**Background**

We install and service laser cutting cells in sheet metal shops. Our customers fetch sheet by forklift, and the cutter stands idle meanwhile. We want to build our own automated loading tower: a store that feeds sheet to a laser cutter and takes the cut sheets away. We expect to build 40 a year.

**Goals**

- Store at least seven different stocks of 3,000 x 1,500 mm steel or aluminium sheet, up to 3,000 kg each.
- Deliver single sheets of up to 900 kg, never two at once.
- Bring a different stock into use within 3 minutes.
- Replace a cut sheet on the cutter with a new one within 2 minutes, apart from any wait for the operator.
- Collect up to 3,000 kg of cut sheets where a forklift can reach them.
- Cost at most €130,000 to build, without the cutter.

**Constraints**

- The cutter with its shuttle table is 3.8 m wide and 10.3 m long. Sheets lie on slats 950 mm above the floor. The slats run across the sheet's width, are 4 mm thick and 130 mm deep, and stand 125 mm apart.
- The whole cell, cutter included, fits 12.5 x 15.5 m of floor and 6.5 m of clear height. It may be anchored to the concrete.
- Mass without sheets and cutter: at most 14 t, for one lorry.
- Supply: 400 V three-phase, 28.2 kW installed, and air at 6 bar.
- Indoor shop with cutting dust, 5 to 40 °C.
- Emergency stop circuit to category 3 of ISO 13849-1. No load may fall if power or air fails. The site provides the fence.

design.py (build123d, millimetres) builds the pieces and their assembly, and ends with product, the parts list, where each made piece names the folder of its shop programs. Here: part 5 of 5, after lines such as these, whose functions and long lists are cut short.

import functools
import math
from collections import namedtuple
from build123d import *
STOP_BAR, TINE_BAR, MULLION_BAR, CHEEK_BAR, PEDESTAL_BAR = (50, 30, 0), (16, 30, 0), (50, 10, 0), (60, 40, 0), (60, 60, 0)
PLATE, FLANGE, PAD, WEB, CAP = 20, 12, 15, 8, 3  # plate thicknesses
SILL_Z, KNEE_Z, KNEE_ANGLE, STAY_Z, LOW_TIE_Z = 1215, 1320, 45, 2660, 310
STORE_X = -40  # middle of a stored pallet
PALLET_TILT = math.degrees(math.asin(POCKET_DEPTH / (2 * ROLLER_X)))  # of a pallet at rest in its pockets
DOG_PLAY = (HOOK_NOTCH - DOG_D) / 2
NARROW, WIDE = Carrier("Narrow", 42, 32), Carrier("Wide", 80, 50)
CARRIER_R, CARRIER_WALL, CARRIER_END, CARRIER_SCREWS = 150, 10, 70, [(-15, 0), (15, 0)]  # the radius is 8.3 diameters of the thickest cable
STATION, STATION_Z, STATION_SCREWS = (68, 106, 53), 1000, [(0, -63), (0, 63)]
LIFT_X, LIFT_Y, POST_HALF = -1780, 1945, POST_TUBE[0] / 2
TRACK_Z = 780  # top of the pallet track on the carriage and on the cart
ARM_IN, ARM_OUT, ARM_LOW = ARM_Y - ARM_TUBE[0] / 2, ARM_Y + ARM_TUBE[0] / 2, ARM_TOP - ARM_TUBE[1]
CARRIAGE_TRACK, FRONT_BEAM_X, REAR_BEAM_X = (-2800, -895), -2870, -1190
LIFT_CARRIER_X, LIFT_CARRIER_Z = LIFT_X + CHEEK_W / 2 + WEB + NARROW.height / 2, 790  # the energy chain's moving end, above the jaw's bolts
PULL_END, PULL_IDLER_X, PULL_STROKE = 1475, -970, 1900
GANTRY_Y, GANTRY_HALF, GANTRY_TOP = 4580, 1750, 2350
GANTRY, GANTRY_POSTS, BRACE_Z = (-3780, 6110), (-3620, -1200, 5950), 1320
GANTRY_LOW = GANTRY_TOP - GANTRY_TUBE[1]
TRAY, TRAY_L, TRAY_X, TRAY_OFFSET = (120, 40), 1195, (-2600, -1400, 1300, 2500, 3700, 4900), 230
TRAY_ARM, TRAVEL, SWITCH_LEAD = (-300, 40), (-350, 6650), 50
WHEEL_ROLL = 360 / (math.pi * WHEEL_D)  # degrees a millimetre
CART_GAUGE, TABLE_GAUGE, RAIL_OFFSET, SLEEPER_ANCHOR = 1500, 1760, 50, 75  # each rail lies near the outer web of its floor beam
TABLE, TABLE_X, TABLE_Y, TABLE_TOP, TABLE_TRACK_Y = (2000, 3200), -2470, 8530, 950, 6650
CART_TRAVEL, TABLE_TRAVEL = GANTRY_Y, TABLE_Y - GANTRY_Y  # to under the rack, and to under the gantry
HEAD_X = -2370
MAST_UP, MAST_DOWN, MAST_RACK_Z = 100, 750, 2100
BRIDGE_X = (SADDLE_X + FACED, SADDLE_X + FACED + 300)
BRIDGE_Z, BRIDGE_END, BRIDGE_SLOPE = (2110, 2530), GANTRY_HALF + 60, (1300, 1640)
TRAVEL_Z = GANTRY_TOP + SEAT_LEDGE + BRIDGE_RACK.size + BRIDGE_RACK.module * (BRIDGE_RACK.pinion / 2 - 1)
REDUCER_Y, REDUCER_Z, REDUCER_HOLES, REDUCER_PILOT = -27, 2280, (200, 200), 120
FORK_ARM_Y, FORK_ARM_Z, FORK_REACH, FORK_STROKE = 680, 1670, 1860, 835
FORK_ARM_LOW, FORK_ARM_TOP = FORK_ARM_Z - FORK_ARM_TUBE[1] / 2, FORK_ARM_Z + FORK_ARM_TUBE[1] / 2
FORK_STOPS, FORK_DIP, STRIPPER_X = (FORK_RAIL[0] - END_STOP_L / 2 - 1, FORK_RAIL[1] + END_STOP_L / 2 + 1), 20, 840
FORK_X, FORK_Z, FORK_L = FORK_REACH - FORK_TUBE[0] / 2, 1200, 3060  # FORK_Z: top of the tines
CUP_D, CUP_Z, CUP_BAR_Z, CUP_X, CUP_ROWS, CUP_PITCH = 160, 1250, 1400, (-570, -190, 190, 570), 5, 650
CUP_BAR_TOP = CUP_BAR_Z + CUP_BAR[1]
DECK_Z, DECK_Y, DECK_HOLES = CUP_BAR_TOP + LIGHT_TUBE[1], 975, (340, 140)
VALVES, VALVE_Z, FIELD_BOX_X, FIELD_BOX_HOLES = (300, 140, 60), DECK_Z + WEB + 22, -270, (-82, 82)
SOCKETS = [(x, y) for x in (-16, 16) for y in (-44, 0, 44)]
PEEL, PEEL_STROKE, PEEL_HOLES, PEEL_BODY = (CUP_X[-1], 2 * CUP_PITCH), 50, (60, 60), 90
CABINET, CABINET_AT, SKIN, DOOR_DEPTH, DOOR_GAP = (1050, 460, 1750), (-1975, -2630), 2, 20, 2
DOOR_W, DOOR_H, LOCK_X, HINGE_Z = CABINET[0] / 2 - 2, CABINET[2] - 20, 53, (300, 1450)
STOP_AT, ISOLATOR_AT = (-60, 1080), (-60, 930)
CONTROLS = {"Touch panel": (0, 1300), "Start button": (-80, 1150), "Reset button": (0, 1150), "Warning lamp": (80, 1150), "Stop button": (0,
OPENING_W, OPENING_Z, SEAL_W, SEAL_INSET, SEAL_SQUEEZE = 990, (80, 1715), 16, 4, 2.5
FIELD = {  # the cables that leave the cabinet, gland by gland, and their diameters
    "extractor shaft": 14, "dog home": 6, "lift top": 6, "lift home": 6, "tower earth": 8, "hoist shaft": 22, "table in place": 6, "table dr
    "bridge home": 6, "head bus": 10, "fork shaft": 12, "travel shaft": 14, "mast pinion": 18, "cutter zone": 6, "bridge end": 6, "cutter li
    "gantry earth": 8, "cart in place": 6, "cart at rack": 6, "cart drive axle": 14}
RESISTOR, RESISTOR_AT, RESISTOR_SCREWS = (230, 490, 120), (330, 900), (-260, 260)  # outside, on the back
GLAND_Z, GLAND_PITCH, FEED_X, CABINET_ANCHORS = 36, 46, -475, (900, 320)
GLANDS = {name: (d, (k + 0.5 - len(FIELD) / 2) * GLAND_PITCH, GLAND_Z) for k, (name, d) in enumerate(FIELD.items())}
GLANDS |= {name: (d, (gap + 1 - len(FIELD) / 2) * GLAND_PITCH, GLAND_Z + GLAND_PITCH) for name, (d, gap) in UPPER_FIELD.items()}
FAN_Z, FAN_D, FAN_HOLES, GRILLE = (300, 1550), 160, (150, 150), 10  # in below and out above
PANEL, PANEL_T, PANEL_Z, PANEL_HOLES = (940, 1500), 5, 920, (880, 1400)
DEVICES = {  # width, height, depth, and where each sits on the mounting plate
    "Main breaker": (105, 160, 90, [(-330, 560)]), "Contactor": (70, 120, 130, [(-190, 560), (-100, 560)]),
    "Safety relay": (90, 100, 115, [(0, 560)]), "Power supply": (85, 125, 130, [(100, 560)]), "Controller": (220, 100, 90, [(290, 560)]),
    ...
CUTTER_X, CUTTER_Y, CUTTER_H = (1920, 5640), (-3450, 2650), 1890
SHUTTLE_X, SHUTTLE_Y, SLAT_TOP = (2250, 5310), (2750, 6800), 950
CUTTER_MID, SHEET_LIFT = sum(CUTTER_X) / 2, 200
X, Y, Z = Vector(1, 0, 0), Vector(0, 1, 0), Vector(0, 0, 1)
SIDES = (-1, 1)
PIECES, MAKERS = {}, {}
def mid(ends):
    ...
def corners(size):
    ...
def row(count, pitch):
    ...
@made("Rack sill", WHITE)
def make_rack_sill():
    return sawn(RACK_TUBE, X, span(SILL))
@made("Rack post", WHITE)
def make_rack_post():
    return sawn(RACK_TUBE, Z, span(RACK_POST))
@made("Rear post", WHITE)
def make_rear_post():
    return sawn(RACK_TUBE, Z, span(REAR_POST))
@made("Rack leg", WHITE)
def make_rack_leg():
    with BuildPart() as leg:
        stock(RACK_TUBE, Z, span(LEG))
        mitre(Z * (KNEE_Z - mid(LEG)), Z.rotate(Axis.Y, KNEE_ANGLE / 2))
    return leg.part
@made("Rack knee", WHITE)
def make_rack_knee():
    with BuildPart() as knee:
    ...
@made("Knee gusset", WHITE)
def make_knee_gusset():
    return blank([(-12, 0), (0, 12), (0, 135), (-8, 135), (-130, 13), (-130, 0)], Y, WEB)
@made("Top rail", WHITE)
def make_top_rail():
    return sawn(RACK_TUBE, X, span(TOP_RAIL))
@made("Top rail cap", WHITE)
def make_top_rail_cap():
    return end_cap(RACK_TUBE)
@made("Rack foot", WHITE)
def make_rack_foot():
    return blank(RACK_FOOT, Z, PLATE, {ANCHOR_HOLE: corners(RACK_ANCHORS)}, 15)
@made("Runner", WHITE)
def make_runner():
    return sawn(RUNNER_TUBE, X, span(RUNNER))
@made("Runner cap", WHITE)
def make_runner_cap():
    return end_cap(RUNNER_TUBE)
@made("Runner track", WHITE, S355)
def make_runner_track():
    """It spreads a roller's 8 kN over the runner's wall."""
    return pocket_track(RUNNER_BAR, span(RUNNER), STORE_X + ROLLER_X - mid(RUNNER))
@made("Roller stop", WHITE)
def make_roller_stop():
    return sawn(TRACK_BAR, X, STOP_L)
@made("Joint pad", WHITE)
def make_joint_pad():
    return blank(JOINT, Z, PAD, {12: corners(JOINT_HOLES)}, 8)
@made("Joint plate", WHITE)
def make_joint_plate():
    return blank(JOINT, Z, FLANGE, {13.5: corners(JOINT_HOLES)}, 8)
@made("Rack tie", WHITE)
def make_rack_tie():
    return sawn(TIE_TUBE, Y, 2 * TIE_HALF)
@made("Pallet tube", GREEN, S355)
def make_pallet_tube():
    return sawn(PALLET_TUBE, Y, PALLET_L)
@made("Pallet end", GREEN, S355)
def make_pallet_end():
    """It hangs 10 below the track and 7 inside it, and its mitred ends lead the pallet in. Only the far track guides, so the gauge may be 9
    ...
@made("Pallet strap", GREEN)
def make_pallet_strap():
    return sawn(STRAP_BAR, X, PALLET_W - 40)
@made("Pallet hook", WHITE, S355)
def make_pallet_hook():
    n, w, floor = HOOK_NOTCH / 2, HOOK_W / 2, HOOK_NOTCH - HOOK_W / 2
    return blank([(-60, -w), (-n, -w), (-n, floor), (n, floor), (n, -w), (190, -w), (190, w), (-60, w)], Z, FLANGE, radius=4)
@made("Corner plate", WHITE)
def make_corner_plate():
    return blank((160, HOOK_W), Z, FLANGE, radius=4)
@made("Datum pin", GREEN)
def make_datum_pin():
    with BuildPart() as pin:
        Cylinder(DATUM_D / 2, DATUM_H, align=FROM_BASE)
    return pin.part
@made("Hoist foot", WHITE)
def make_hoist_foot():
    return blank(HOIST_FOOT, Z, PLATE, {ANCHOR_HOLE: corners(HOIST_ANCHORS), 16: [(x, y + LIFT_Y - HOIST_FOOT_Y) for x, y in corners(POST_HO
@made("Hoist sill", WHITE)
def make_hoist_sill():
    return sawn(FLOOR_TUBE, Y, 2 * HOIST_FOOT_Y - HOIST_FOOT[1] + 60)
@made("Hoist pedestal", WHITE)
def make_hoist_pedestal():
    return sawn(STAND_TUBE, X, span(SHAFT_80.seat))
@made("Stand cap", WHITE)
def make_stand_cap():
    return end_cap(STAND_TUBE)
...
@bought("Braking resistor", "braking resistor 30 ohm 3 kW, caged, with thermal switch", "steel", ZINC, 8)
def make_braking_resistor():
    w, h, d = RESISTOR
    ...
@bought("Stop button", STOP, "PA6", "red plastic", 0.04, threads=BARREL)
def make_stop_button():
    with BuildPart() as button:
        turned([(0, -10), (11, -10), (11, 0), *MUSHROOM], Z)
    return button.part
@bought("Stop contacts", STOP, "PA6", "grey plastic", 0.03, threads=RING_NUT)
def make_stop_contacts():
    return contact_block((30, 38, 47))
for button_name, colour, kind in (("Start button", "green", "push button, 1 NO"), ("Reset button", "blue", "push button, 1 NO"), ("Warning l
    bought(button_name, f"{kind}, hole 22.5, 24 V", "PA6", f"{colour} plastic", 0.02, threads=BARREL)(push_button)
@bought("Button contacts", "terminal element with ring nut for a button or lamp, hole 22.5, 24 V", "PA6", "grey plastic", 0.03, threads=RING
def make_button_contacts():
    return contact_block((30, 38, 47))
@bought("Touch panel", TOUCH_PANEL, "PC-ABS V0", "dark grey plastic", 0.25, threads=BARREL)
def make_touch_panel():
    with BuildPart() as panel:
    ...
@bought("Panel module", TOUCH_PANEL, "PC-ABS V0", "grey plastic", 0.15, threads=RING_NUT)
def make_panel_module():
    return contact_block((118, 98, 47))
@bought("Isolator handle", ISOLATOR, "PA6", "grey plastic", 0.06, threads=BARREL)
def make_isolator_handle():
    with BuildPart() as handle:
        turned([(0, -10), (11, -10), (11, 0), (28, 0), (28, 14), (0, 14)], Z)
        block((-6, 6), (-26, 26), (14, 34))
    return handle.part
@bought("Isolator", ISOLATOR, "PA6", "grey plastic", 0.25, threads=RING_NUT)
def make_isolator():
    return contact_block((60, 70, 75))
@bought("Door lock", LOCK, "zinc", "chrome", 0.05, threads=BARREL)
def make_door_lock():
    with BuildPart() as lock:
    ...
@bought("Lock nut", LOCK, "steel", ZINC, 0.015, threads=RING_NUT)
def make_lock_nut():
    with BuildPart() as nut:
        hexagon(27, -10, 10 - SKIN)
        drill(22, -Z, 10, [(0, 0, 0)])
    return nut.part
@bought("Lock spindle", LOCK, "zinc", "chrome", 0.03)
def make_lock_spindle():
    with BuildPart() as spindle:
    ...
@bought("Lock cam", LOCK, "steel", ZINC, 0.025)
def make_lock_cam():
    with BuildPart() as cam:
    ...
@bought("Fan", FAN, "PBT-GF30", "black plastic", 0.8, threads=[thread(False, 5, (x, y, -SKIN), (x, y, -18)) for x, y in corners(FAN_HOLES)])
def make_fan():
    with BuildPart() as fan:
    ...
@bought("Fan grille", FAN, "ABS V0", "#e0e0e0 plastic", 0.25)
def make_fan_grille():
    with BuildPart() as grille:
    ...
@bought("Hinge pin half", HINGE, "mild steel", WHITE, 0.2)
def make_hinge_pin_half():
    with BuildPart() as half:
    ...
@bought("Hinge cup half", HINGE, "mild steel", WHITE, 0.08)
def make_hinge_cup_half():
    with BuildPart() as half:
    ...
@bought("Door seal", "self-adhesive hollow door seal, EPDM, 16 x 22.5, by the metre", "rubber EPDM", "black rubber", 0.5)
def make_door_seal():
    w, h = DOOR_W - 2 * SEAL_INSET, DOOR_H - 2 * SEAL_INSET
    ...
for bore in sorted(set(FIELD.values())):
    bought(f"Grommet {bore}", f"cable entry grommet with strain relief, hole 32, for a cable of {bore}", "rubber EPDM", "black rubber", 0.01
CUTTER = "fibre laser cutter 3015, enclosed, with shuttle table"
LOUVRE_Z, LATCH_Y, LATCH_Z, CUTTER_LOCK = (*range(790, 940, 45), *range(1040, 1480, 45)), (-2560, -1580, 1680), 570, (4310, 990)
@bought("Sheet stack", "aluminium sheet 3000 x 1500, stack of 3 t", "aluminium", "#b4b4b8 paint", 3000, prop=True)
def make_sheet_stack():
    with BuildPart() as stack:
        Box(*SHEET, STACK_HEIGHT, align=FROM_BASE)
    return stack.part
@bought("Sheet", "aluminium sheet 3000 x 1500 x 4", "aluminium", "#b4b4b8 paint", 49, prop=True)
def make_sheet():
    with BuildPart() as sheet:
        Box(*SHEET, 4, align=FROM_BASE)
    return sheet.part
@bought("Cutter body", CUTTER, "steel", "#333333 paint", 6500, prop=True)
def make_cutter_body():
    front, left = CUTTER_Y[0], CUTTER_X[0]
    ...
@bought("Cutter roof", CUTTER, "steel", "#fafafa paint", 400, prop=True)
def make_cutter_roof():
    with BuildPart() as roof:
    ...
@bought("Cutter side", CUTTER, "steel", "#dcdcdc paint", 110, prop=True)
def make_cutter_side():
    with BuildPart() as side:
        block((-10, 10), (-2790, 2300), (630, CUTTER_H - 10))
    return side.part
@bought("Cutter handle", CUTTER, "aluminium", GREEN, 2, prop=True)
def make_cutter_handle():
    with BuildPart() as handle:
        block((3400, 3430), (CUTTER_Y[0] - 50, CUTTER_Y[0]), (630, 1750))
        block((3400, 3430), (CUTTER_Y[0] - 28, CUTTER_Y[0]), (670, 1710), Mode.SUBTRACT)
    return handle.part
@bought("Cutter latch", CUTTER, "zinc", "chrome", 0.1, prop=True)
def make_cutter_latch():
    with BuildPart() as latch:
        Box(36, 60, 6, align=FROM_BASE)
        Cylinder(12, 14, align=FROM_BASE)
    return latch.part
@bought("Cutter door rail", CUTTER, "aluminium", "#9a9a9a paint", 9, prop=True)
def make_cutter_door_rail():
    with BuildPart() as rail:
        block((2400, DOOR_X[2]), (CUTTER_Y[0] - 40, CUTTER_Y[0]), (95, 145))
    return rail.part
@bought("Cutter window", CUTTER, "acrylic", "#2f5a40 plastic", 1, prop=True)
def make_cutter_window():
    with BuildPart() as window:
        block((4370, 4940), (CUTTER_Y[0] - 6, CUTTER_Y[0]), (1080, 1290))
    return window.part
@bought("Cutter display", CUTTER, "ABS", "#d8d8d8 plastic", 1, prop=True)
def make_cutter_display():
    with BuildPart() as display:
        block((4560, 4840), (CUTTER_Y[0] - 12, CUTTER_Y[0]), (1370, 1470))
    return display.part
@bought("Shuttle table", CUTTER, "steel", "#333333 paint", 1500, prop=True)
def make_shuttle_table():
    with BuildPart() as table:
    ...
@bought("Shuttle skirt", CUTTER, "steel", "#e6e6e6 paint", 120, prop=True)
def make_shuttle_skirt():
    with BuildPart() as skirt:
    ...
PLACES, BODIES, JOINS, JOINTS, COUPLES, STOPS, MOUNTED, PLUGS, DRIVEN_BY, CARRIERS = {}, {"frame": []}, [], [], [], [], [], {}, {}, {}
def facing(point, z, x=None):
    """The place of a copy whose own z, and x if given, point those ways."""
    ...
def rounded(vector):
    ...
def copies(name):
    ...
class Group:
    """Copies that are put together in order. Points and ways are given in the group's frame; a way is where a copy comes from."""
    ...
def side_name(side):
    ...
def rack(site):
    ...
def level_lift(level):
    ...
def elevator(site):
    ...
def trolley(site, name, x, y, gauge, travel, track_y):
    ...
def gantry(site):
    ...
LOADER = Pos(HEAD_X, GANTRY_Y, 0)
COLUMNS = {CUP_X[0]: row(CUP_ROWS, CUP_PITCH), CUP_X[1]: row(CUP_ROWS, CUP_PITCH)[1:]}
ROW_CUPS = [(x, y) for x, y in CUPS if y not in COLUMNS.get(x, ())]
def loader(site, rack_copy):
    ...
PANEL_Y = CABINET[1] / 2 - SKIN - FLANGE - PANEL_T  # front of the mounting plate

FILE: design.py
def cabinet(site):
    g, (w, d, h) = Group("cabinet", frame=Pos(*CABINET_AT, 0)), CABINET
    g.weld("Cabinet shell", Y, [facing((0, d / 2, h / 2), -Y, X)])
    g.weld("Panel lug", -Y, [(x, d / 2 - SKIN - FLANGE / 2, PANEL_Z + z) for x, z in corners(PANEL_HOLES)], d)
    lugs = [Vector(RESISTOR_AT[0], d / 2, RESISTOR_AT[1] + z) for z in RESISTOR_SCREWS]
    g.weld("Panel lug", Y, [at + Y * (FLANGE / 2) for at in lugs])
    MOUNTED.extend(g.weld("Cabinet floor", -Z, [(0, 0, CAP / 2)]))
    g.weld("Cabinet roof", Z, [(0, 0, h - CAP / 2)])
    hinges = {s: [(s * (w / 2 + 7), -d / 2 - 1, z) for z in HINGE_Z] for s in SIDES}
    for s in SIDES:
        g.weld("Hinge pin half", X * s, hinges[s])
    g.earth("cabinet earth", (SKIN - w / 2, 60, 600), X, -Z)
    g.weld("Cabinet frame", -Y, [(0, (CAP - d) / 2, h / 2)])
    fans = [facing((w / 2, 0, z), X, Y) for z in FAN_Z]
    g.put("Fan", None, fans, path=[[-60, 0, 0], [0, -d, 0]])
    g.put("Fan grille", X, fans)
    g.screw("Screw M5x25", X, [(fan * Pos(x, y, GRILLE)).position for fan in fans for x, y in corners(FAN_HOLES)])
    g.put("Mounting plate", -Y, [(0, PANEL_Y + PANEL_T / 2, PANEL_Z)], d)
    g.screw("Screw M8x16", -Y, [(x, PANEL_Y, PANEL_Z + z) for x, z in corners(PANEL_HOLES)])
    for name, (*_, places) in DEVICES.items():
        g.put(name, -Y, [(x, PANEL_Y, PANEL_Z + z) for x, z in places], d)
    g.screw("Screw M5x8", -Y, [(x, PANEL_Y - CAP, PANEL_Z + z) for name in DEVICES for x, z in device_screws(name)])
    g.weld("Cabinet mullion", -Y, [(0, (MULLION_BAR[1] - d) / 2, mid(OPENING_Z))])
    g.weld("Lock keeper", X, [(0, MULLION_BAR[1] + (CAP - d) / 2, h / 2)])
    for cable, x, z in GLANDS.values():
        g.screw(f"Grommet {cable}", Y, [(x, d / 2, z)])
    g.put("Braking resistor", Y, [(RESISTOR_AT[0], d / 2 + FLANGE, RESISTOR_AT[1])])
    g.screw("Screw M8x12", Y, [at + Y * (FLANGE + CAP) for at in lugs])
    for name, (y, z) in CONTROLS.items():
        g.put(name, X, [facing((w / 2, y, z), X, Y)])
        g.put({"Touch panel": "Panel module", "Stop button": "Stop contacts"}.get(name, "Button contacts"), -X, [facing((w / 2, y, z), X, Y)])
    for (y, z), outer, inner in ((STOP_AT, "Stop button", "Stop contacts"), (ISOLATOR_AT, "Isolator handle", "Isolator")):
        g.put(outer, -X, [facing((-w / 2, y, z), -X, Y)])
        g.put(inner, X, [facing((-w / 2, y, z), -X, Y)])
    site.add(g, -Y, 600)
    g.steps = site.steps
    MOUNTED.extend(g.put("Cabinet anchor", Z, [(x, y, CAP) for x, y in corners(CABINET_ANCHORS)], 100))
    for s in SIDES:
        hand, face = "right" if s > 0 else "left", -d / 2 - DOOR_GAP - DOOR_DEPTH
        door, lock, place = Group(f"{hand} door", f"{hand} door", g.frame), f"{hand} lock", facing((s * LOCK_X, face, h / 2), -Y, X * s)
        leaf = door.weld("Cabinet door", Y, [facing((s * (w - DOOR_W) / 2, face, h / 2), Y, X * s)])
        for e in SIDES:
            door.weld("Door rim", Z * e, [(s * (w - DOOR_W) / 2, face + DOOR_DEPTH / 2, (h + e * (DOOR_H + CAP)) / 2)])
        door.weld("Hinge cup half", X * s, hinges[s])
        door.earth(f"{hand} door earth", (s * (w / 2 - 85), face + SKIN, 600), Y, -Z)
        seal = door.put("Door seal", Y, [facing((s * (w - DOOR_W) / 2, face + SKIN, h / 2), Y, X)])
        JOINS.append([*seal, *leaf, "glue"])
        door.put("Door lock", -Y, [facing(place.position, -Y, X)], 50)
        for name, way, body in (("Lock nut", Y, None), ("Lock spindle", -Y, lock), ("Lock cam", Y, lock)):
            door.put(name, way, [place], 50, body)
        g.add(door, path=[[0, 0, 45], [0, -300, 0]])
        g.hinge(door.body, "frame", hinges[s][0], Z * s, range=[0, 120], after={lock: 90})
        g.hinge(lock, door.body, place.position, Y, range=[0, 90], holds_by=[f"Lock spindle-{len(PLACES['Door lock'])}", f"Door lock-{len(PLACES['Door lock'])}"])

def cutter(site):
    parts = [site.copy(name, (0, 0, 0)) for name, entry in PIECES.items() if entry.get("bought") == CUTTER and name not in ("Cutter side", "Cutter latch")]
    parts += [site.copy("Cutter side", (x + s * 10, 0, 0)) for s, x in zip(SIDES, CUTTER_X)]
    parts += [site.copy("Cutter latch", facing((CUTTER_X[0], y, LATCH_Z), -X, Y)) for y in LATCH_Y]
    parts.append(site.copy("Cutter latch", facing((CUTTER_LOCK[0], CUTTER_Y[0], CUTTER_LOCK[1]), -Y, X)))
    site.step(parts, Z)
    MOUNTED.append(parts[0])
    site.put("Sheet", Z, [(CUTTER_MID, GANTRY_Y, SLAT_TOP)], body="sheet")
    site.slide("sheet", "frame", "sheet", (CUTTER_MID, GANTRY_Y, SLAT_TOP), Z, (0, SHEET_LIFT), loose=True)


def cell():
    site = Group("site")
    cutter(site)
    trolley(site, "cart", STORE_X, GANTRY_Y, CART_GAUGE, CART_TRAVEL, GANTRY_Y / 2)
    trolley(site, "table", TABLE_X, TABLE_Y, TABLE_GAUGE, TABLE_TRAVEL, TABLE_TRACK_Y)
    rack(site)
    elevator(site)
    loader(site, gantry(site))
    cabinet(site)
    return site.steps


# ================================================================ cables and hoses
# The fixed runs lie in ducts and clips, which are left out. Between its end brackets an energy chain is drawn by its four edges
POWER, SIGNAL, HOSE, EARTH = "black rubber", "grey plastic", "blue plastic", "green plastic"
CABLE_GAP, TRUNK_X, TRAY_Y = 2, STORE_X - CART_GAUGE / 2 + RAIL_OFFSET, GANTRY_Y + GANTRY_HALF - TRAY_OFFSET
RISER_X = GANTRY_POSTS[1] + POST_HALF + 15
LOOPS = {  # each energy chain's size, the bodies at its fixed and its moving end, and how far that end can still go toward the bend
    "lift": (NARROW, "frame", "carriage", 300), "cart": (NARROW, "frame", "cart", 0), "table": (NARROW, "frame", "table", 0),
    "travel": (WIDE, "frame", "bridge", TRAVEL[1]), "mast": (NARROW, "bridge", "head", MAST_UP)}


class Cable:
    """A cable that is laid in straight runs with round bends. Between two bodies it hangs free."""

    def __init__(self, d, finish, body, start, origin=(0, 0, 0)):
        self.d, self.finish, self.runs, self.wide = d, finish, [], []
        self.loop(body, origin).to(start)

    def loop(self, body, origin=(0, 0, 0)):
        self.origin, self.points = Vector(origin), []
        self.runs.append((body, self.points))
        return self

    def to(self, *points):
        self.points += [self.origin + Vector(point) for point in points]
        return self

    def go(self, x=None, y=None, z=None):
        return self.to(tuple(old if new is None else new for new, old in zip((x, y, z), self.points[-1] - self.origin)))

    def plug(self, name, approach):
        """Goes to the point that lies so far before a plug, and straight in."""
        _, point, way = PLUGS[name]
        self.points += [point + way * approach, point]
        return self

    def carried(self, name, at=0, inward=0, origin=(0, 0, 0), reach=-CARRIER_END / 2):
        """Goes round an energy chain, so far aside and inward of its middle line, to the far side of its moving end."""
        _, first, second, stroke = LOOPS[name]
        fixed, moving = CARRIERS[name][first], CARRIERS[name][second]
        start, end = (place.origin + fixed.y_dir * at + place.z_dir * inward for place in (fixed, moving))
        radius, bend = CARRIER_R - inward, end + moving.x_dir * (100 + stroke / 2)
        turn = [bend + moving.x_dir * radius + moving.z_dir * (start - end).dot(moving.z_dir), bend + moving.x_dir * radius]
        self.wide += [(corner, radius - 1) for corner in turn]
        self.points += [*turn, bend]
        return self.loop(second, origin).to(end + moving.x_dir * (CARRIER_END / 2 + 10) - Vector(origin), end + moving.x_dir * reach - Vector(origin))

    def entry(self):
        through = []
        for body, points in self.runs:
            ways = [(b - a).normalized() for a, b in zip(points, points[1:])]
            marks = [(points[0], ways[0])]
            for corner, before, after in zip(points[1:], ways, ways[1:]):
                if before.get_angle(after) < 0.01:
                    continue
                tangent = 3.6 * self.d * max(0.5, math.tan(math.radians(before.get_angle(after)) / 2))
                tangent = next((radius for point, radius in self.wide if point == corner), tangent)
                marks += [(corner - before * tangent, before), (corner + after * tangent, after)]
            through += [[body, rounded(point), rounded(way)] for point, way in marks + [(points[-1], ways[-1])]]
        return {"d": self.d, "finish": self.finish, "through": through}


def lane(name, middle="travel shaft"):
    """How far a cable lies to the right of another, where they run side by side."""
    places, edge = {}, 0
    for other, d in FIELD.items():
        places[other], edge = edge + d / 2, edge + d + CABLE_GAP
    return places[name] - places[middle]


def field_cable(name):
    """From the terminal strip out through its gland."""
    d, x, z = GLANDS[name]
    start = (CABINET_AT[0] + x, CABINET_AT[1] + PANEL_Y - 80, terminal("Terminal strip", -1).Z)
    return Cable(d, EARTH if "earth" in name else POWER if d > 10 else SIGNAL, "frame", start).go(z=z)


def floor_cable(name):
    return field_cable(name).go(y=-2190 - lane(name))


def trunk_cable(name):
    """Through the hollow of the cart's left floor beam."""
    return floor_cable(name).go(x=TRUNK_X + 8 + lane(name))


def into_tray(cable, at):
    """Along the back of the far beam, and under it into the tray."""
    cable.go(z=GANTRY_TOP - POST_HALF + at).go(x=230 + at).go(z=GANTRY_LOW - 70)
    return cable.go(y=TRAY_Y + at).go(x=400).go(x=540, z=CARRIERS["travel"]["frame"].origin.Z)


def tray_cable(name, at):
    """Up the far middle post."""
    y = GANTRY_Y + GANTRY_HALF
    return into_tray(trunk_cable(name).go(y=y - 50 + at).go(x=RISER_X).go(z=1950).go(x=-900 - at).go(y=y + POST_HALF + 12), at)


def bridge_loop(cable, at):
    """Through the chain that rolls in the tray, to the back of the bridge."""
    return cable.carried("travel", at, origin=LOADER.position).go(x=BRIDGE_X[1] + 40 - at)


def mast_loop(cable, at):
    """Under the bridge, and through the standing chain to the mast's far side."""
    fixed = CARRIERS["mast"]["bridge"].origin - LOADER.position
    return cable.go(y=fixed.Y).go(z=BRIDGE_Z[0] - 50 - at).go(x=fixed.X - at).carried("mast", at, origin=LOADER.position).go(z=1880)


def post_cable(name, at):
    """To the back of the near elevator post."""
    return field_cable(name).go(y=-2200 - at).go(x=-2100, y=-LIFT_Y - POST_HALF - 25 - at, z=120)


def tower_cables():
    lifted, stud, fixed = {}, PLUGS["tower earth"][1], CARRIERS["lift"]["frame"].origin
    for name, at in (("extractor shaft", -12), ("dog home", 0), ("near chain", 8), ("far chain", 16)):  # through the chain that hangs from the post's stay
        cable = post_cable(name, at + 12).go(x=LIFT_X + POST_HALF + 20).go(z=STAY_Z + 140).go(x=fixed.X).go(y=fixed.Y - at)
        lifted[name] = cable.carried("lift", at).go(z=LIFT_CARRIER_Z + 100).go(x=LIFT_CARRIER_X + 130 + at).go(z=ARM_LOW - 12)
    top, home, level, beam = (PLUGS[name][1] for name in ("lift top", "lift home", "lift level", "pallet beam"))
    return [lifted["extractor shaft"].go(y=-1400).go(x=FRONT_BEAM_X + 100).go(y=PLUGS["extractor shaft"][1].Y).plug("extractor shaft", 160),
            lifted["dog home"].go(y=-1290).go(x=PLUGS["dog home"][1].X).plug("dog home", 65),
            *[lifted[f"{side_name(s)} chain"].go(y=s * 1590).go(x=LIFT_X).plug(f"{side_name(s)} chain", 50) for s in SIDES],
            field_cable("lift level").go(y=-2130).go(x=-1330).go(y=level.Y).go(x=level.X).to(level),
            field_cable("pallet beam").go(y=-2140).go(x=beam.X).go(y=-1000).go(y=-800, z=GLAND_Z).go(y=beam.Y).to(beam),
            field_cable("braking resistor").go(y=CABINET_AT[1] + (CABINET[1] + RESISTOR[2]) / 2).go(z=RESISTOR_AT[1] - RESISTOR[1] / 2),
            post_cable("lift top", -20).go(x=LIFT_X + 75).go(z=top.Z).plug("lift top", 58),
            post_cable("lift home", 22).go(x=home.X).plug("lift home", 100),
            field_cable("tower earth").go(y=-2300).go(y=-2100, z=stud.Z).go(y=stud.Y).to(stud),
            floor_cable("hoist shaft").go(x=-1345).go(y=-1800, z=12).go(y=900).go(x=-1130).go(y=PLUGS["hoist shaft"][1].Y).plug("hoist shaft", 180)]


def track_cables():
    cart_switch, table_switch, stud, station = (PLUGS[name][1] for name in ("cart in place", "table in place", "gantry earth", "cart station"))
    cart, table, rise = CARRIERS["cart"]["frame"].origin, CARRIERS["table"]["frame"].origin, cart_switch.Z - GLAND_Z
    feeds = {"cart": floor_cable("cart drive axle").go(x=cart.X, z=cart.Z),
             "table": trunk_cable("table drive axle").go(y=6070).go(x=-1000, z=9).go(x=table.X).go(y=6500, z=table.Z)}
    motors = {name: PLUGS[f"{name} drive axle"][1] for name in feeds}
    link = Cable(8, SIGNAL, "frame", station).go(z=1110).go(x=GANTRY_POSTS[1] - 115).go(y=station.Y - 78).go(z=BRACE_Z).go(x=GANTRY_POSTS[0] + 115).go(y=station.Y)
    return [*[feed.carried(name).go(y=motors[name].Y + 400).go(x=motors[name].X).plug(f"{name} drive axle", 160) for name, feed in feeds.items()],
            field_cable("stop stations").go(y=-2150).go(x=TRUNK_X).go(y=station.Y).go(x=station.X + 80).go(z=700).go(x=station.X).go(z=station.Z - STATION[1]),
            link.go(x=GANTRY_POSTS[0]).to(PLUGS["table station"][1]),
            trunk_cable("table in place").go(y=6040).go(x=-1000, z=4).go(x=table_switch.X).go(y=5400, z=GLAND_Z).plug("table in place", rise),
            floor_cable("cart in place").go(x=cart_switch.X - 20).go(y=GANTRY_Y - 300).plug("cart in place", rise),
            floor_cable("cart at rack").go(x=cart_switch.X).plug("cart at rack", rise),
            trunk_cable("gantry earth").go(y=stud.Y).plug("gantry earth", 100),
            trunk_cable("cutter link").go(y=6070).go(x=-450, z=5).go(x=SHUTTLE_X[0] + 20)]


def gantry_cables():
    lanes = {name: lane(name) + 10.5 for name in ("head bus", "fork shaft", "travel shaft", "mast pinion")}
    moved = {name: bridge_loop(tray_cable(name, at), at) for name, at in lanes.items()}
    at = lanes["head bus"] - 14
    air = bridge_loop(into_tray(Cable(12, HOSE, "frame", PLUGS["air unit"][1]).go(x=-900 - at), at), at)
    fork_motor = mast_loop(moved["fork shaft"], -13.5).go(y=280).go(x=450).go(y=-625, z=FORK_ARM_TOP).go(x=1400)
    socket, switches = field_socket(0), []
    for k, (name, lead) in enumerate((("bridge home", 100), ("cutter zone", -100), ("bridge end", -100))):  # between the far beam and its tray
        cable = trunk_cable(name).go(y=6228 + 8 * k).go(x=RISER_X).go(z=1800).go(y=6204 + 8 * k, z=1900).go(z=2230)
        switches.append(cable.go(x=PLUGS[name][1].X + lead).plug(name, 70))
    return [moved["mast pinion"].go(y=700).go(z=REDUCER_Z).go(x=860).plug("mast pinion", 137),
            moved["travel shaft"].go(y=600).go(z=2140).go(y=-1200).go(x=1030).go(z=TRAVEL_Z).plug("travel shaft", 116),
            fork_motor.plug("fork shaft", 200),
            mast_loop(moved["head bus"], 0).go(y=400).go(x=socket.X).go(y=socket.Y).to(socket),
            mast_loop(air, 13.5).go(y=500).go(z=VALVE_Z + 25).go(y=DECK_Y - VALVES[1] / 2),
            Cable(16, HOSE, "frame", PLUGS["air inlet"][1]).go(x=GANTRY_POSTS[1] - 165).go(z=0),  # from the site's air line
            *switches]


def field_socket(k):
    x, y = SOCKETS[k]
    return Vector(FIELD_BOX_X + x, DECK_Y + y, DECK_Z + WEB + 70)


def head_cables():
    def laid(d, finish, *points):
        return Cable(d, finish, "head", points[0], LOADER.position).to(*points[1:])

    near, far, port, top = DECK_Y - VALVES[1] / 2, DECK_Y + VALVES[1] / 2, CUP_BAR_Z + PORT_Z, CUP_BAR_Z + STEM_TOP
    lines = [laid(7, HOSE, (a + 8, y, port), (a + 70, y, port), ((a + b) / 2, y - 25, port), (b - 70, y, port), (b - 8, y, port))
             for (a, y), (b, next_y) in zip(ROW_CUPS, ROW_CUPS[1:]) if y == next_y]
    for k, (x, ys) in enumerate(COLUMNS.items()):  # one valve and one hose for each column
        lines += [laid(7, HOSE, (x, a + 8, port), (x, a + 70, port), (x - 25, (a + b) / 2, port + 4), (x, b - 70, port), (x, b - 8, port)) for a, b in zip(ys, ys[1:])]
        lines.append(laid(8, HOSE, (20 * k - 60, near, VALVE_Z)).go(y=near - 40).go(y=780 - 20 * k, z=top + 55).go(x=x).go(y=CUP_PITCH).go(z=top))
    for k, y in enumerate(row(CUP_ROWS, CUP_PITCH)):  # one valve and one hose for each row of cups
        face, out = (far, 1) if y > DECK_Y else (near, -1)
        hose = laid(8, HOSE, (130 - 16 * k, face, VALVE_Z)).go(y=face + 50 * out).go(x=CUP_X[2] + 16 * max(3 - k, 0), y=face + 150 * out, z=top + 55)
        lines.append((hose.go(y=y + 150) if k < 3 else hose).go(x=CUP_X[2], y=y).go(z=top))
    lines.append(laid(12, HOSE, (20, near, VALVE_Z)).go(y=0).go(y=-700, z=DECK_Z + WEB + 95).go(y=80 - DECK_Y))  # reservoir
    for k, z in enumerate((CUP_BAR_TOP + FLANGE + 7, CUP_BAR_TOP + FLANGE + PEEL_BODY - 7)):
        lines.append(laid(6, HOSE, (-120 + 16 * k, far, VALVE_Z)).go(y=1130 + 40 * k).go(x=PEEL[0]).go(y=PEEL[1] - 70, z=z).go(y=PEEL[1] - 39))
    lines.append(laid(6, HOSE, (-80, far, VALVE_Z)).go(y=1150).go(y=1230, z=top + 30).go(y=NOZZLE_Y).go(x=PEEL[0]).go(z=CUP_BAR_TOP + 25))
    peel = laid(6, HOSE, (CUP_X[2] + 8, PEEL[1], port)).go(x=260).go(y=1150).go(z=1310).go(x=310)
    lines.append(peel.loop("peel cup", LOADER.position).to((PEEL[0], PEEL[1] - 60, CUP_Z + 42)).go(y=PEEL[1] - 20))
    for k, name in ((1, "forks open"), (2, "forks closed")):
        lines.append(laid(6, SIGNAL, field_socket(k)).go(z=1820).go(x=-420 - 15 * k).go(y=545 + 15 * k).plug(name, 83 - 15 * k))
    lines.append(laid(6, SIGNAL, field_socket(4)).go(z=1610).go(x=-195).go(z=VALVE_Z).go(x=-VALVES[0] / 2))
    lines.append(laid(6, SIGNAL, field_socket(5)).go(z=1630).go(x=0, y=PEEL[1]).go(z=top))  # sheet gauge
    return lines


def terminal(name, end, k=0, shift=0):
    """A terminal on the upper (1) or lower (-1) shoulder of a unit in the cabinet."""
    _, height, _, places = DEVICES[name]
    return Vector(places[k][0] + shift, PANEL_Y - 45, PANEL_Z + places[k][1] + end * height / 2)


def cabinet_cables():
    def laid(d, start, finish=None):
        return Cable(d, finish or (POWER if d > 6 else SIGNAL), "frame", start, (*CABINET_AT, 0))

    def wire(d, start, end, duct=None):
        """From terminal to terminal; it runs upright at the second one's x, or at x = duct."""
        a, b, clear = terminal(*start), terminal(*end), 4.5 * d
        if d <= 6:  # signals lie behind the power cores
            a, b = a + Y * 20, b + Y * 20
        levels = a.Z + start[1] * clear, b.Z + end[1] * clear
        if duct is None:
            return laid(d, a).go(z=start[1] * max(start[1] * z for z in levels) if start[1] == end[1] else levels[0]).go(x=b.X).to(b)
        return laid(d, a).go(z=levels[0]).go(x=duct).go(z=levels[1]).go(x=b.X).to(b)

    (y, z), breaker, relay, strip = ISOLATOR_AT, terminal("Main breaker", 1), terminal("Safety relay", 1, 0, -12), "Terminal strip"
    earth = terminal(strip, 1) - Y * 30
    lines = [laid(24, (FEED_X, y, 0)).go(z=z - 35),
             laid(16, (FEED_X + 12, y, z + 35)).go(z=1650).go(y=breaker.Y).go(x=breaker.X).to(breaker),
             laid(6, (FEED_X - 20, STOP_AT[0], STOP_AT[1] + 19)).go(z=1690).go(x=relay.X).go(y=relay.Y).to(relay),
             wire(14, ("Main breaker", -1), ("Contactor", -1, 0)),
             wire(14, ("Contactor", 1, 0, -15), ("Contactor", 1, 1, 15)),
             wire(14, ("Contactor", -1, 1, -22), ("Hoist inverter", 1)),
             laid(14, terminal("Servo breaker", 1, 0, 19)).go(z=terminal("Contactor", -1).Z),
             wire(10, ("Servo breaker", -1, 0, -10), ("Mast drive", -1, 0, -45)),
             wire(10, ("Mast drive", 1, 0, 45), ("Bridge drive", 1)),
             wire(10, ("Hoist inverter", 1, 0, -50), ("Inverter breaker", 1)),
             wire(8, ("Inverter breaker", -1), ("Small inverter", -1, 0, -25)),
             wire(7, ("Main breaker", -1, 0, -35), ("Supply breaker", -1)),
             laid(7, terminal("Supply breaker", 1)).go(z=1610).go(x=terminal("Power supply", 1).X).to(terminal("Power supply", 1)),
             wire(7, ("Mast drive", -1, 0, -22), ("Hoist inverter", -1, 0, 100)),
             laid(8, (FEED_X, y, 520), EARTH).go(x=-385).go(y=earth.Y).to(earth - X * 385),
             laid(8, earth - X * 410, EARTH).go(z=500).go(y=60).plug("cabinet earth", 72),
             wire(5, ("Power supply", -1, 0, 25), ("Controller", -1, 0, -80)),
             wire(5, ("Power supply", -1, 0, -25), ("Safety relay", -1, 0, 14)),
             wire(4, ("Safety relay", -1, 0, -14), ("Contactor", -1, 1, 25)),
             wire(6, ("Safety relay", -1), ("Contactor", -1, 0)),
             wire(6, ("Controller", -1, 0, -40), ("Bridge drive", 1, 0, 30)),
             wire(6, ("Bridge drive", 1, 0, -30), ("Mast drive", 1, 0, 50)),
             wire(6, ("Mast drive", 1, 0, -50), ("Hoist inverter", 1, 0, 90)),
             wire(6, ("Hoist inverter", -1, 0, -5), ("Small inverter", 1, 0, -35)),
             wire(6, ("Controller", -1, 0, 60), (strip, 1, 0, 340), 420),
             wire(7, ("Hoist inverter", -1, 0, 80), (strip, 1, 0, 240)),  # to the braking resistor
             wire(8, ("Safety relay", -1, 0, 36), (strip, 1, 0, 300)),  # stop stations, gate, cutter and chain switches, two channels each
             wire(6, ("Safety relay", 1, 0, 36), ("Controller", 1, 0, -90)),
             wire(7, ("Power supply", -1), (strip, 1, 0, 280)),  # 24 V to the fuses, and from them to the drives' brake outputs
             wire(7, ("Bridge drive", -1, 0, 25), (strip, 1, 0, 260)),
             wire(7, ("Bridge drive", -1, 0, -35), ("Mast drive", -1, 0, 45)),
             wire(7, ("Mast drive", -1, 0, 22), ("Hoist inverter", -1, 0, 50)),
             *[laid(5, terminal("Small inverter", -1, k, 25)).go(z=terminal(strip, 1).Z) for k in range(4)],
             wire(12, ("Controller", -1, 0, 30), (strip, 1, 0, 420)),  # the switches' signals
             wire(12, ("Hoist inverter", -1, 0, -80), (strip, 1, 0, -350), -260),
             wire(10, ("Mast drive", -1), (strip, 1, 0, 120), 200),
             wire(8, ("Bridge drive", -1, 0, -20), (strip, 1, 0, 150), 225)]
    for k, (name, (y, z)) in enumerate(CONTROLS.items()):
        end = terminal("Safety relay", 1, 0, 6 * k - 6) if name in ("Reset button", "Stop button") else terminal("Controller", 1, 0, 20 * k)
        lines.append(laid(6, (CABINET[0] / 2 - 47, y, z)).go(x=450 - 8 * k).go(z=1640 + 8 * k).go(y=end.Y).go(x=end.X).to(end))
    for s, door in zip(SIDES, ("left door", "right door")):
        strap = laid(6, earth + X * (s * 440), EARTH).go(z=470).go(y=-60)
        lines.append(strap.loop(door, (*CABINET_AT, 0)).to((s * 440, -200, 480)).plug(f"{door} earth", 92))
    for k, z in enumerate(FAN_Z):
        lines.append(laid(5, terminal(strip, 1, 0, 385 - 15 * k)).go(z=430 + 15 * k).go(x=495).go(z=z).go(y=90))
    for k in range(3):
        lines += [wire(d, ("Small inverter", 1, k, 25), ("Small inverter", 1, k + 1, -25)) for d in (8, 6)]
    return lines + [laid(8, terminal("Small inverter", -1, k)).go(z=terminal(strip, 1).Z) for k in range(4)]


def carrier_edges():
    edges = []
    for name, (size, body, *_) in LOOPS.items():
        for at, inward in corners((size.inside + CARRIER_WALL, size.height - CARRIER_WALL)):
            start = CARRIERS[name][body].from_local_coords((CARRIER_END / 2, at, inward))
            edges.append(Cable(CARRIER_WALL, "black plastic", body, start).carried(name, at, inward, reach=CARRIER_END / 2))
    return edges


def cables():
    return [cable.entry() for cable in tower_cables() + track_cables() + gantry_cables() + head_cables() + cabinet_cables() + carrier_edges()]


if __name__ == "__main__":
    order = cell()
    assembly = Compound(children=[
        *copies("Rack sill"),  # Rack sill
        *copies("Rack post"),  # Rack post
        *copies("Rear post"),  # Rear post
        *copies("Rack leg"),  # Rack leg
        *copies("Rack knee"),  # Rack knee
        *copies("Knee gusset"),  # Knee gusset
        *copies("Top rail"),  # Top rail
        *copies("Top rail cap"),  # Top rail cap
        *copies("Rack foot"),  # Rack foot
        *copies("Runner"),  # Runner
        *copies("Runner cap"),  # Runner cap
        *copies("Runner track"),  # Runner track
        *copies("Roller stop"),  # Roller stop
        *copies("Joint pad"),  # Joint pad
        *copies("Joint plate"),  # Joint plate
        *copies("Rack tie"),  # Rack tie
        *copies("Pallet tube"),  # Pallet tube
        *copies("Pallet end"),  # Pallet end
        *copies("Pallet strap"),  # Pallet strap
        *copies("Pallet hook"),  # Pallet hook
        *copies("Corner plate"),  # Corner plate
        *copies("Datum pin"),  # Datum pin
        *copies("Hoist foot"),  # Hoist foot
        *copies("Hoist sill"),  # Hoist sill
        *copies("Hoist pedestal"),  # Hoist pedestal
        *copies("Stand cap"),  # Stand cap
        *copies("Buffer post"),  # Buffer post
        *copies("Buffer cap"),  # Buffer cap
        *copies("Lift post"),  # Lift post
        *copies("Service pin"),  # Service pin
        *copies("Pin holder"),  # Pin holder
        *copies("Post hatch"),  # Post hatch
        *copies("Post flange"),  # Post flange
        *copies("Post pad"),  # Post pad
        *copies("Guide strip"),  # Guide strip
        *copies("Stay"),  # Stay
        *copies("Stay spacer"),  # Stay spacer
        *copies("Stay cap"),  # Stay cap
        *copies("Top stay"),  # Top stay
        *copies("Head beam"),  # Head beam
        *copies("Head beam cap"),  # Head beam cap
        *copies("Head block"),  # Head block
        *copies("Head block cap"),  # Head block cap
        *copies("Idler cheek"),  # Idler cheek
        *copies("Tension plate"),  # Tension plate
        *copies("Tension pad"),  # Tension pad
        *copies("Idler pin"),  # Idler pin
        *copies("Hoist shaft"),  # Hoist shaft
        *copies("Hoist tail shaft"),  # Hoist tail shaft
        *copies("Extractor shaft"),  # Extractor shaft
        *copies("Extractor tail shaft"),  # Extractor tail shaft
        *copies("Travel shaft"),  # Travel shaft
        *copies("Travel tail shaft"),  # Travel tail shaft
        *copies("Fork shaft"),  # Fork shaft
        *copies("Cart axle"),  # Cart axle
        *copies("Table axle"),  # Table axle
        *copies("Hub spacer 40"),  # Hub spacer 40
        *copies("Hub spacer 50"),  # Hub spacer 50
        *copies("Hub spacer 80"),  # Hub spacer 80
        *copies("End washer 40"),  # End washer 40
        *copies("End washer 50"),  # End washer 50
        *copies("End washer 80"),  # End washer 80
        *copies("Hoist seat"),  # Hoist seat
        *copies("Middle pedestal"),  # Middle pedestal
        *copies("Axle seat"),  # Axle seat
        *copies("Bearing seat"),  # Bearing seat
        *copies("Travel seat"),  # Travel seat
        *copies("Travel pinion"),  # Travel pinion
        *copies("Mast pinion"),  # Mast pinion
        *copies("Rail wheel"),  # Rail wheel
        *copies("Hoist jaw"),  # Hoist jaw
        *copies("Chain jaw"),  # Chain jaw
        *copies("Idler bracket"),  # Idler bracket
        *copies("Sensor bracket"),  # Sensor bracket
        *copies("Buffer bracket"),  # Buffer bracket
        *copies("Rail end bracket"),  # Rail end bracket
        *copies("Laser bracket"),  # Laser bracket
        *copies("Laser target"),  # Laser target
        *copies("Carrier pad"),  # Carrier pad
        *copies("Carrier arm"),  # Carrier arm
        *copies("Tow arm"),  # Tow arm
        *copies("Carriage arm"),  # Carriage arm
        *copies("Dog strip"),  # Dog strip
        *copies("Carriage front beam"),  # Carriage front beam
        *copies("Front plate"),  # Front plate
        *copies("Carriage rear beam"),  # Carriage rear beam
        *copies("Beam cap"),  # Beam cap
        *copies("Arm cap"),  # Arm cap
        *copies("Dog stop"),  # Dog stop
        *copies("Carriage track"),  # Carriage track
        *copies("Carriage cheek"),  # Carriage cheek
        *copies("Cheek bar"),  # Cheek bar
        *copies("Cheek rib"),  # Cheek rib
        *copies("Roller arm"),  # Roller arm
        *copies("Roller lug"),  # Roller lug
        *copies("Chain lug"),  # Chain lug
        *copies("Dog shoe"),  # Dog shoe
        *copies("Dog web"),  # Dog web
        *copies("Dog"),  # Dog
        *copies("Cart sleeper"),  # Cart sleeper
        *copies("Table sleeper"),  # Table sleeper
        *copies("Floor beam"),  # Floor beam
        *copies("Floor rail"),  # Floor rail
        *copies("Cart beam"),  # Cart beam
        *copies("Cart cross member"),  # Cart cross member
        *copies("Trolley flag"),  # Trolley flag
        *copies("Trestle post"),  # Trestle post
        *copies("Trestle beam"),  # Trestle beam
        *copies("Cart track"),  # Cart track
        *copies("Table beam"),  # Table beam
        *copies("Table cross member"),  # Table cross member
        *copies("Table leg"),  # Table leg
        *copies("Table bearer"),  # Table bearer
        *copies("Table edge"),  # Table edge
        *copies("Table edge cap"),  # Table edge cap
        *copies("Table beam cap"),  # Table beam cap
        *copies("Table deck"),  # Table deck
        *copies("Gantry foot"),  # Gantry foot
        *copies("Gantry post"),  # Gantry post
        *copies("Foot gusset"),  # Foot gusset
        *copies("Air pad"),  # Air pad
        *copies("Station pad"),  # Station pad
        *copies("Gantry brace"),  # Gantry brace
        *copies("Gantry beam"),  # Gantry beam
        *copies("Gantry cap"),  # Gantry cap
        *copies("Gantry tie"),  # Gantry tie
        *copies("Rail seat"),  # Rail seat
        *copies("Bumper bracket"),  # Bumper bracket
        *copies("Bumper gusset"),  # Bumper gusset
        *copies("Tray arm"),  # Tray arm
        *copies("Tray arm cap"),  # Tray arm cap
        *copies("Cable tray"),  # Cable tray
        *copies("Bridge web"),  # Bridge web
        *copies("Bridge top"),  # Bridge top
        *copies("Bridge bottom"),  # Bridge bottom
        *copies("Bridge rib"),  # Bridge rib
        *copies("Bridge end"),  # Bridge end
        *copies("Bridge flag"),  # Bridge flag
        *copies("Truck plate"),  # Truck plate
        *copies("Striker"),  # Striker
        *copies("Striker gusset"),  # Striker gusset
        *copies("Truck beam"),  # Truck beam
        *copies("Truck cap"),  # Truck cap
        *copies("Saddle"),  # Saddle
        *copies("Mast"),  # Mast
        *copies("Mast cap"),  # Mast cap
        *copies("Mast flange"),  # Mast flange
        *copies("Mast strip"),  # Mast strip
        *copies("Mast stop"),  # Mast stop
        *copies("End stop"),  # End stop
        *copies("Head arm"),  # Head arm
        *copies("Fork strip"),  # Fork strip
        *copies("Fork stop"),  # Fork stop
        *copies("Arm end plate"),  # Arm end plate
        *copies("Head spine"),  # Head spine
        *copies("Spine cap"),  # Spine cap
        *copies("Head arm cap"),  # Head arm cap
        *copies("Head cross tube"),  # Head cross tube
        *copies("Head plate"),  # Head plate
        *copies("Cup hanger"),  # Cup hanger
        *copies("Cup beam"),  # Cup beam
        *copies("Cup beam cap"),  # Cup beam cap
        *copies("Cup stringer"),  # Cup stringer
        *copies("Cup bar"),  # Cup bar
        *copies("Stripper"),  # Stripper
        *copies("Head deck"),  # Head deck
        *copies("Peel plate"),  # Peel plate
        *copies("Fork beam"),  # Fork beam
        *copies("Fork cap"),  # Fork cap
        *copies("Drop post"),  # Drop post
        *copies("Hanger plate"),  # Hanger plate
        *copies("Hanger gusset"),  # Hanger gusset
        *copies("Fork lug"),  # Fork lug
        *copies("Jaw shelf"),  # Jaw shelf
        *copies("Tine"),  # Tine
        *copies("Fence post"),  # Fence post
        *copies("Fence bar"),  # Fence bar
        *copies("Stringer cap"),  # Stringer cap
        *copies("Fence cap"),  # Fence cap
        *copies("Cabinet shell"),  # Cabinet shell
        *copies("Cabinet roof"),  # Cabinet roof
        *copies("Cabinet floor"),  # Cabinet floor
        *copies("Cabinet frame"),  # Cabinet frame
        *copies("Cabinet mullion"),  # Cabinet mullion
        *copies("Lock keeper"),  # Lock keeper
        *copies("Cabinet door"),  # Cabinet door
        *copies("Door rim"),  # Door rim
        *copies("Panel lug"),  # Panel lug
        *copies("Mounting plate"),  # Mounting plate
        *copies("Bolt M12x25"),  # Bolt M12x25
        *copies("Bolt M12x60"),  # Bolt M12x60
        *copies("Bolt M14x35"),  # Bolt M14x35
        *copies("Bolt M14x60"),  # Bolt M14x60
        *copies("Bolt M16x30"),  # Bolt M16x30
        *copies("Bolt M16x40"),  # Bolt M16x40
        *copies("Bolt M16x65"),  # Bolt M16x65
        *copies("Bolt M16x80"),  # Bolt M16x80
        *copies("Bolt M20x55"),  # Bolt M20x55
        *copies("Bolt M20x80"),  # Bolt M20x80
        *copies("Bolt M20x100"),  # Bolt M20x100
        *copies("Screw M5x8"),  # Screw M5x8
        *copies("Screw M5x25"),  # Screw M5x25
        *copies("Screw M6x20"),  # Screw M6x20
        *copies("Screw M6x25"),  # Screw M6x25
        *copies("Screw M6x40"),  # Screw M6x40
        *copies("Screw M8x12"),  # Screw M8x12
        *copies("Screw M8x16"),  # Screw M8x16
        *copies("Screw M8x20"),  # Screw M8x20
        *copies("Screw M8x25"),  # Screw M8x25
        *copies("Screw M8x30"),  # Screw M8x30
        *copies("Screw M8x40"),  # Screw M8x40
        *copies("Screw M8x100"),  # Screw M8x100
        *copies("Set screw M8x8"),  # Set screw M8x8
        *copies("Set screw M8x12"),  # Set screw M8x12
        *copies("Set screw M10x10"),  # Set screw M10x10
        *copies("Set screw M12x12"),  # Set screw M12x12
        *copies("Set screw M12x20"),  # Set screw M12x20
        *copies("Nut M8"),  # Nut M8
        *copies("Nut M16"),  # Nut M16
        *copies("Nut M20"),  # Nut M20
        *copies("Floor anchor"),  # Floor anchor
        *copies("Cabinet anchor"),  # Cabinet anchor
        *copies("Key 12x8x40"),  # Key 12x8x40
        *copies("Key 12x8x80"),  # Key 12x8x80
        *copies("Key 14x9x70"),  # Key 14x9x70
        *copies("Key 22x14x90"),  # Key 22x14x90
        *copies("Key 22x14x200"),  # Key 22x14x200
        *copies("Pillow block 40"),  # Pillow block 40
        *copies("Pillow ring 40"),  # Pillow ring 40
        *copies("Pillow block 50"),  # Pillow block 50
        *copies("Pillow ring 50"),  # Pillow ring 50
        *copies("Pillow block 80"),  # Pillow block 80
        *copies("Pillow ring 80"),  # Pillow ring 80
        *copies("Coupling 40"),  # Coupling 40
        *copies("Coupling 80"),  # Coupling 80
        *copies("Roller stud"),  # Roller stud
        *copies("Roller"),  # Roller
        *copies("Guide stud"),  # Guide stud
        *copies("Guide roller"),  # Guide roller
        *copies("Flanged stud"),  # Flanged stud
        *copies("Flanged roller"),  # Flanged roller
        *copies("Roller nut"),  # Roller nut
        *copies("Bridge rail"),  # Bridge rail
        *copies("Mast rail"),  # Mast rail
        *copies("Fork rail"),  # Fork rail
        *copies("Dog rail"),  # Dog rail
        *copies("Guide block"),  # Guide block
        *copies("Travel rack"),  # Travel rack
        *copies("Mast rack"),  # Mast rack
        *copies("Hoist chain"),  # Hoist chain
        *copies("Extractor chain"),  # Extractor chain
        *copies("Fork chain"),  # Fork chain
        *copies("Hoist sprocket"),  # Hoist sprocket
        *copies("Extractor sprocket"),  # Extractor sprocket
        *copies("Fork sprocket"),  # Fork sprocket
        *copies("Hoist idler"),  # Hoist idler
        *copies("Hoist idler ring"),  # Hoist idler ring
        *copies("Extractor idler"),  # Extractor idler
        *copies("Extractor idler ring"),  # Extractor idler ring
        *copies("Fork idler"),  # Fork idler
        *copies("Fork idler ring"),  # Fork idler ring
        *copies("Hoist gearmotor"),  # Hoist gearmotor
        *copies("Hoist hollow shaft"),  # Hoist hollow shaft
        *copies("Extractor gearmotor"),  # Extractor gearmotor
        *copies("Extractor hollow shaft"),  # Extractor hollow shaft
        *copies("Axle gearmotor"),  # Axle gearmotor
        *copies("Axle hollow shaft"),  # Axle hollow shaft
        *copies("Travel gearmotor"),  # Travel gearmotor
        *copies("Travel hollow shaft"),  # Travel hollow shaft
        *copies("Fork gearmotor"),  # Fork gearmotor
        *copies("Fork hollow shaft"),  # Fork hollow shaft
        *copies("Safety catch"),  # Safety catch
        *copies("Catch wheel"),  # Catch wheel
        *copies("Mast servo"),  # Mast servo
        *copies("Mast servo shaft"),  # Mast servo shaft
        *copies("Cup stem"),  # Cup stem
        *copies("Cup"),  # Cup
        *copies("Peel cup"),  # Peel cup
        *copies("Peel cylinder"),  # Peel cylinder
        *copies("Peel rod"),  # Peel rod
        *copies("Air nozzle"),  # Air nozzle
        *copies("Sheet gauge"),  # Sheet gauge
        *copies("Vacuum unit"),  # Vacuum unit
        *copies("Vacuum tank"),  # Vacuum tank
        *copies("Air unit"),  # Air unit
        *copies("Field box"),  # Field box
        *copies("Proximity switch"),  # Proximity switch
        *copies("Switch nut"),  # Switch nut
        *copies("Laser sensor"),  # Laser sensor
        *copies("Stop station"),  # Stop station
        *copies("Station button"),  # Station button
        *copies("Narrow carrier end"),  # Narrow carrier end
        *copies("Wide carrier end"),  # Wide carrier end
        *copies("Pin knob"),  # Pin knob
        *copies("Earth stud"),  # Earth stud
        *copies("Earth lug"),  # Earth lug
        *copies("Buffer"),  # Buffer
        *copies("Lift buffer"),  # Lift buffer
        *copies("Bridge buffer"),  # Bridge buffer
        *copies("Main breaker"),  # Main breaker
        *copies("Contactor"),  # Contactor
        *copies("Safety relay"),  # Safety relay
        *copies("Power supply"),  # Power supply
        *copies("Controller"),  # Controller
        *copies("Hoist inverter"),  # Hoist inverter
        *copies("Mast drive"),  # Mast drive
        *copies("Bridge drive"),  # Bridge drive
        *copies("Small inverter"),  # Small inverter
        *copies("Supply breaker"),  # Supply breaker
        *copies("Servo breaker"),  # Servo breaker
        *copies("Inverter breaker"),  # Inverter breaker
        *copies("Terminal strip"),  # Terminal strip
        *copies("Braking resistor"),  # Braking resistor
        *copies("Stop button"),  # Stop button
        *copies("Stop contacts"),  # Stop contacts
        *copies("Start button"),  # Start button
        *copies("Reset button"),  # Reset button
        *copies("Warning lamp"),  # Warning lamp
        *copies("Button contacts"),  # Button contacts
        *copies("Touch panel"),  # Touch panel
        *copies("Panel module"),  # Panel module
        *copies("Isolator handle"),  # Isolator handle
        *copies("Isolator"),  # Isolator
        *copies("Door lock"),  # Door lock
        *copies("Lock nut"),  # Lock nut
        *copies("Lock spindle"),  # Lock spindle
        *copies("Lock cam"),  # Lock cam
        *copies("Fan"),  # Fan
        *copies("Fan grille"),  # Fan grille
        *copies("Hinge pin half"),  # Hinge pin half
        *copies("Hinge cup half"),  # Hinge cup half
        *copies("Door seal"),  # Door seal
        *copies("Grommet 6"),  # Grommet 6
        *copies("Grommet 8"),  # Grommet 8
        *copies("Grommet 10"),  # Grommet 10
        *copies("Grommet 12"),  # Grommet 12
        *copies("Grommet 14"),  # Grommet 14
        *copies("Grommet 18"),  # Grommet 18
        *copies("Grommet 22"),  # Grommet 22
        *copies("Sheet stack"),  # Sheet stack
        *copies("Sheet"),  # Sheet
        *copies("Cutter body"),  # Cutter body
        *copies("Cutter roof"),  # Cutter roof
        *copies("Cutter side"),  # Cutter side
        *copies("Cutter handle"),  # Cutter handle
        *copies("Cutter latch"),  # Cutter latch
        *copies("Cutter door rail"),  # Cutter door rail
        *copies("Cutter window"),  # Cutter window
        *copies("Cutter display"),  # Cutter display
        *copies("Shuttle table"),  # Shuttle table
        *copies("Shuttle skirt"),  # Shuttle skirt
    ])

    product = {
        "name": "Automated sheet metal loading tower",
        "yearly": 40,
        "pieces": PIECES,
        "bodies": BODIES,  # chains run, track rollers turn and the cups' plungers give, but each stays with the body that carries it
        "joins": JOINS,
        "joints": JOINTS,
        "stops": STOPS,
        "couples": COUPLES,  # the shafts drive their slides; they are listed as following them, so that each axis is set in millimetres
        "order": order,  # a weldment is welded whole and painted before anything is screwed to it; some brackets and studs are listed with their fittings
        "stands": False,
        "mounted": MOUNTED,
        "drives": [  # newtons: the gearmotor's torque over the radius of its sprocket, wheel or pinion
            {"joint": "lift", "by": DRIVEN_BY["hoist shaft"], "rated": 54900, "peak": 82000, "speed": 250, "brake": True},
            {"joint": "extractor", "by": DRIVEN_BY["extractor shaft"], "rated": 3400, "peak": 5100, "speed": 400, "brake": True},
            {"joint": "cart", "by": DRIVEN_BY["cart drive axle"], "rated": 3100, "peak": 4600, "speed": 200, "brake": True},
            {"joint": "table", "by": DRIVEN_BY["table drive axle"], "rated": 3100, "peak": 4600, "speed": 200, "brake": True},
            {"joint": "travel", "by": DRIVEN_BY["travel shaft"], "rated": 2400, "peak": 6000, "speed": 800, "brake": True},  # at 3,060 rpm
            {"joint": "mast", "by": DRIVEN_BY["mast pinion"], "rated": 22000, "peak": 38000, "speed": 220, "brake": True},
            {"joint": "forks", "by": DRIVEN_BY["fork shaft"], "rated": 5000, "peak": 7500, "speed": 400, "brake": True},
            {"joint": "peel", "by": ["Peel cylinder-1", "Peel rod-1"], "rated": 1680, "peak": 1680, "speed": 100}],
        "tools": [{"on": "Cup bar-3", "at": [HEAD_X, GANTRY_Y, CUP_Z], "payload_kg": 900},
                  {"on": "Carriage track-1", "at": [STORE_X - PULL_STROKE, 0, TRACK_Z], "payload_kg": 3250},
                  {"on": "Cart track-1", "at": [STORE_X, GANTRY_Y, TRACK_Z], "payload_kg": 3250},
                  {"on": "Table deck-1", "at": [TABLE_X, TABLE_Y, TABLE_TOP], "payload_kg": 3000}],
        # Supply rails
        #   400 V, 3 phases and earth, 63 A: from the floor duct through isolator, main breaker and two contactors in series to the hoist inverter,
        #     through 25 A to the two servo drives, and through 16 A to the four small inverters. Hoist and mast share a DC link and the braking resistor.
        #   24 V, 20 A: the power supply, fed through 6 A from before the contactors, to controller, safety relay and the terminal strip's fuses;
        #     from these to fans, sensors, the head bus with its valves, and the brake output of each of the seven drives.
        #   Earth: from the terminal strip to a stud each on cabinet, doors, tower and gantry; each moving link through its motor's cable.
        #   Air, 6 bar: the air unit on the far middle post; a 12 mm hose through both energy chains to the vacuum unit. The hoses stand among the cables
        # Motors: one hybrid cable each carries power, earth, brake and any encoder, and each drive switches its motor's brake.
        #   hoist 15 kW, 30 A: hoist inverter 39 A, 4 x 6 mm2            mast 5.5 kW, 12 A (21 A peak): mast drive, 4 x 4 mm2
        #   travel 2 kW, 5 A (13 A peak): bridge drive, 4 x 1.5 mm2      forks 2.2 kW, extractor 1.5 kW, cart and table 0.75 kW: a small inverter each, 4 x 1.5 mm2
        # Sensors: the switches of lift, dog, cart, table and bridge and the two laser sensors go to the controller's inputs by their own 6 mm cables.
        #   Forks open and closed, the sheet gauge and the vacuum unit with its switch and valves plug into the field box, which hangs on the head bus.
        # Stop: the cabinet's two buttons go straight to the safety relay; the two stop stations, the two chain switches and the cutter link reach it
        #   from the terminal strip. Any of them drops both contactors, and all brakes close; only the reset button re-arms it. The reservoir keeps the vacuum.
        #   Chains and moving links lie open, so the cell needs the site's fence; its gate comes in on the cutter link
        # Interlocks: the lift moves only with the pallet beam clear and the dogs at either end, and the cart with the lift sunk or raised clear.
        #   While a pallet crosses, the hoist holds the carriage level with the shelf by the lift level sensor.
        #   The table runs in only after a station's release button is pressed. The open forks hang below the cups, so it is run out while the head picks from the cart.
        #   A cut sheet is set down at travel -320, where the open right bank passes 50 beside the cart's stack and the tines can go down to the deck.
        "cables": cables(),
        "show": [
            {"move": {"lift": level_lift(4), "travel": CUTTER_MID - HEAD_X, "cart": CART_TRAVEL, "cart idle axle": -CART_TRAVEL * WHEEL_ROLL}, "seconds": 2.5},
            {"move": {"mast": SLAT_TOP - FORK_Z - FORK_DIP, "peel": PEEL_STROKE, "pallet 5 tilt": PALLET_TILT}, "seconds": 0.8},
            {"move": {"forks": FORK_STROKE, "extractor": PULL_STROKE, "pallet 5": PULL_STROKE - DOG_PLAY}, "seconds": 1.6},
            {"move": {"mast": SLAT_TOP - FORK_Z}, "seconds": 0.2},
            {"move": {"mast": SLAT_TOP - FORK_Z + SHEET_LIFT, "sheet": SHEET_LIFT, "peel": 0,
                      "table": TABLE_TRAVEL, "table idle axle": -TABLE_TRAVEL * WHEEL_ROLL}, "seconds": 1.5}],
        "spec": {"grams": 11_200_000, "volts": 400, "watts": 28_200},
    }
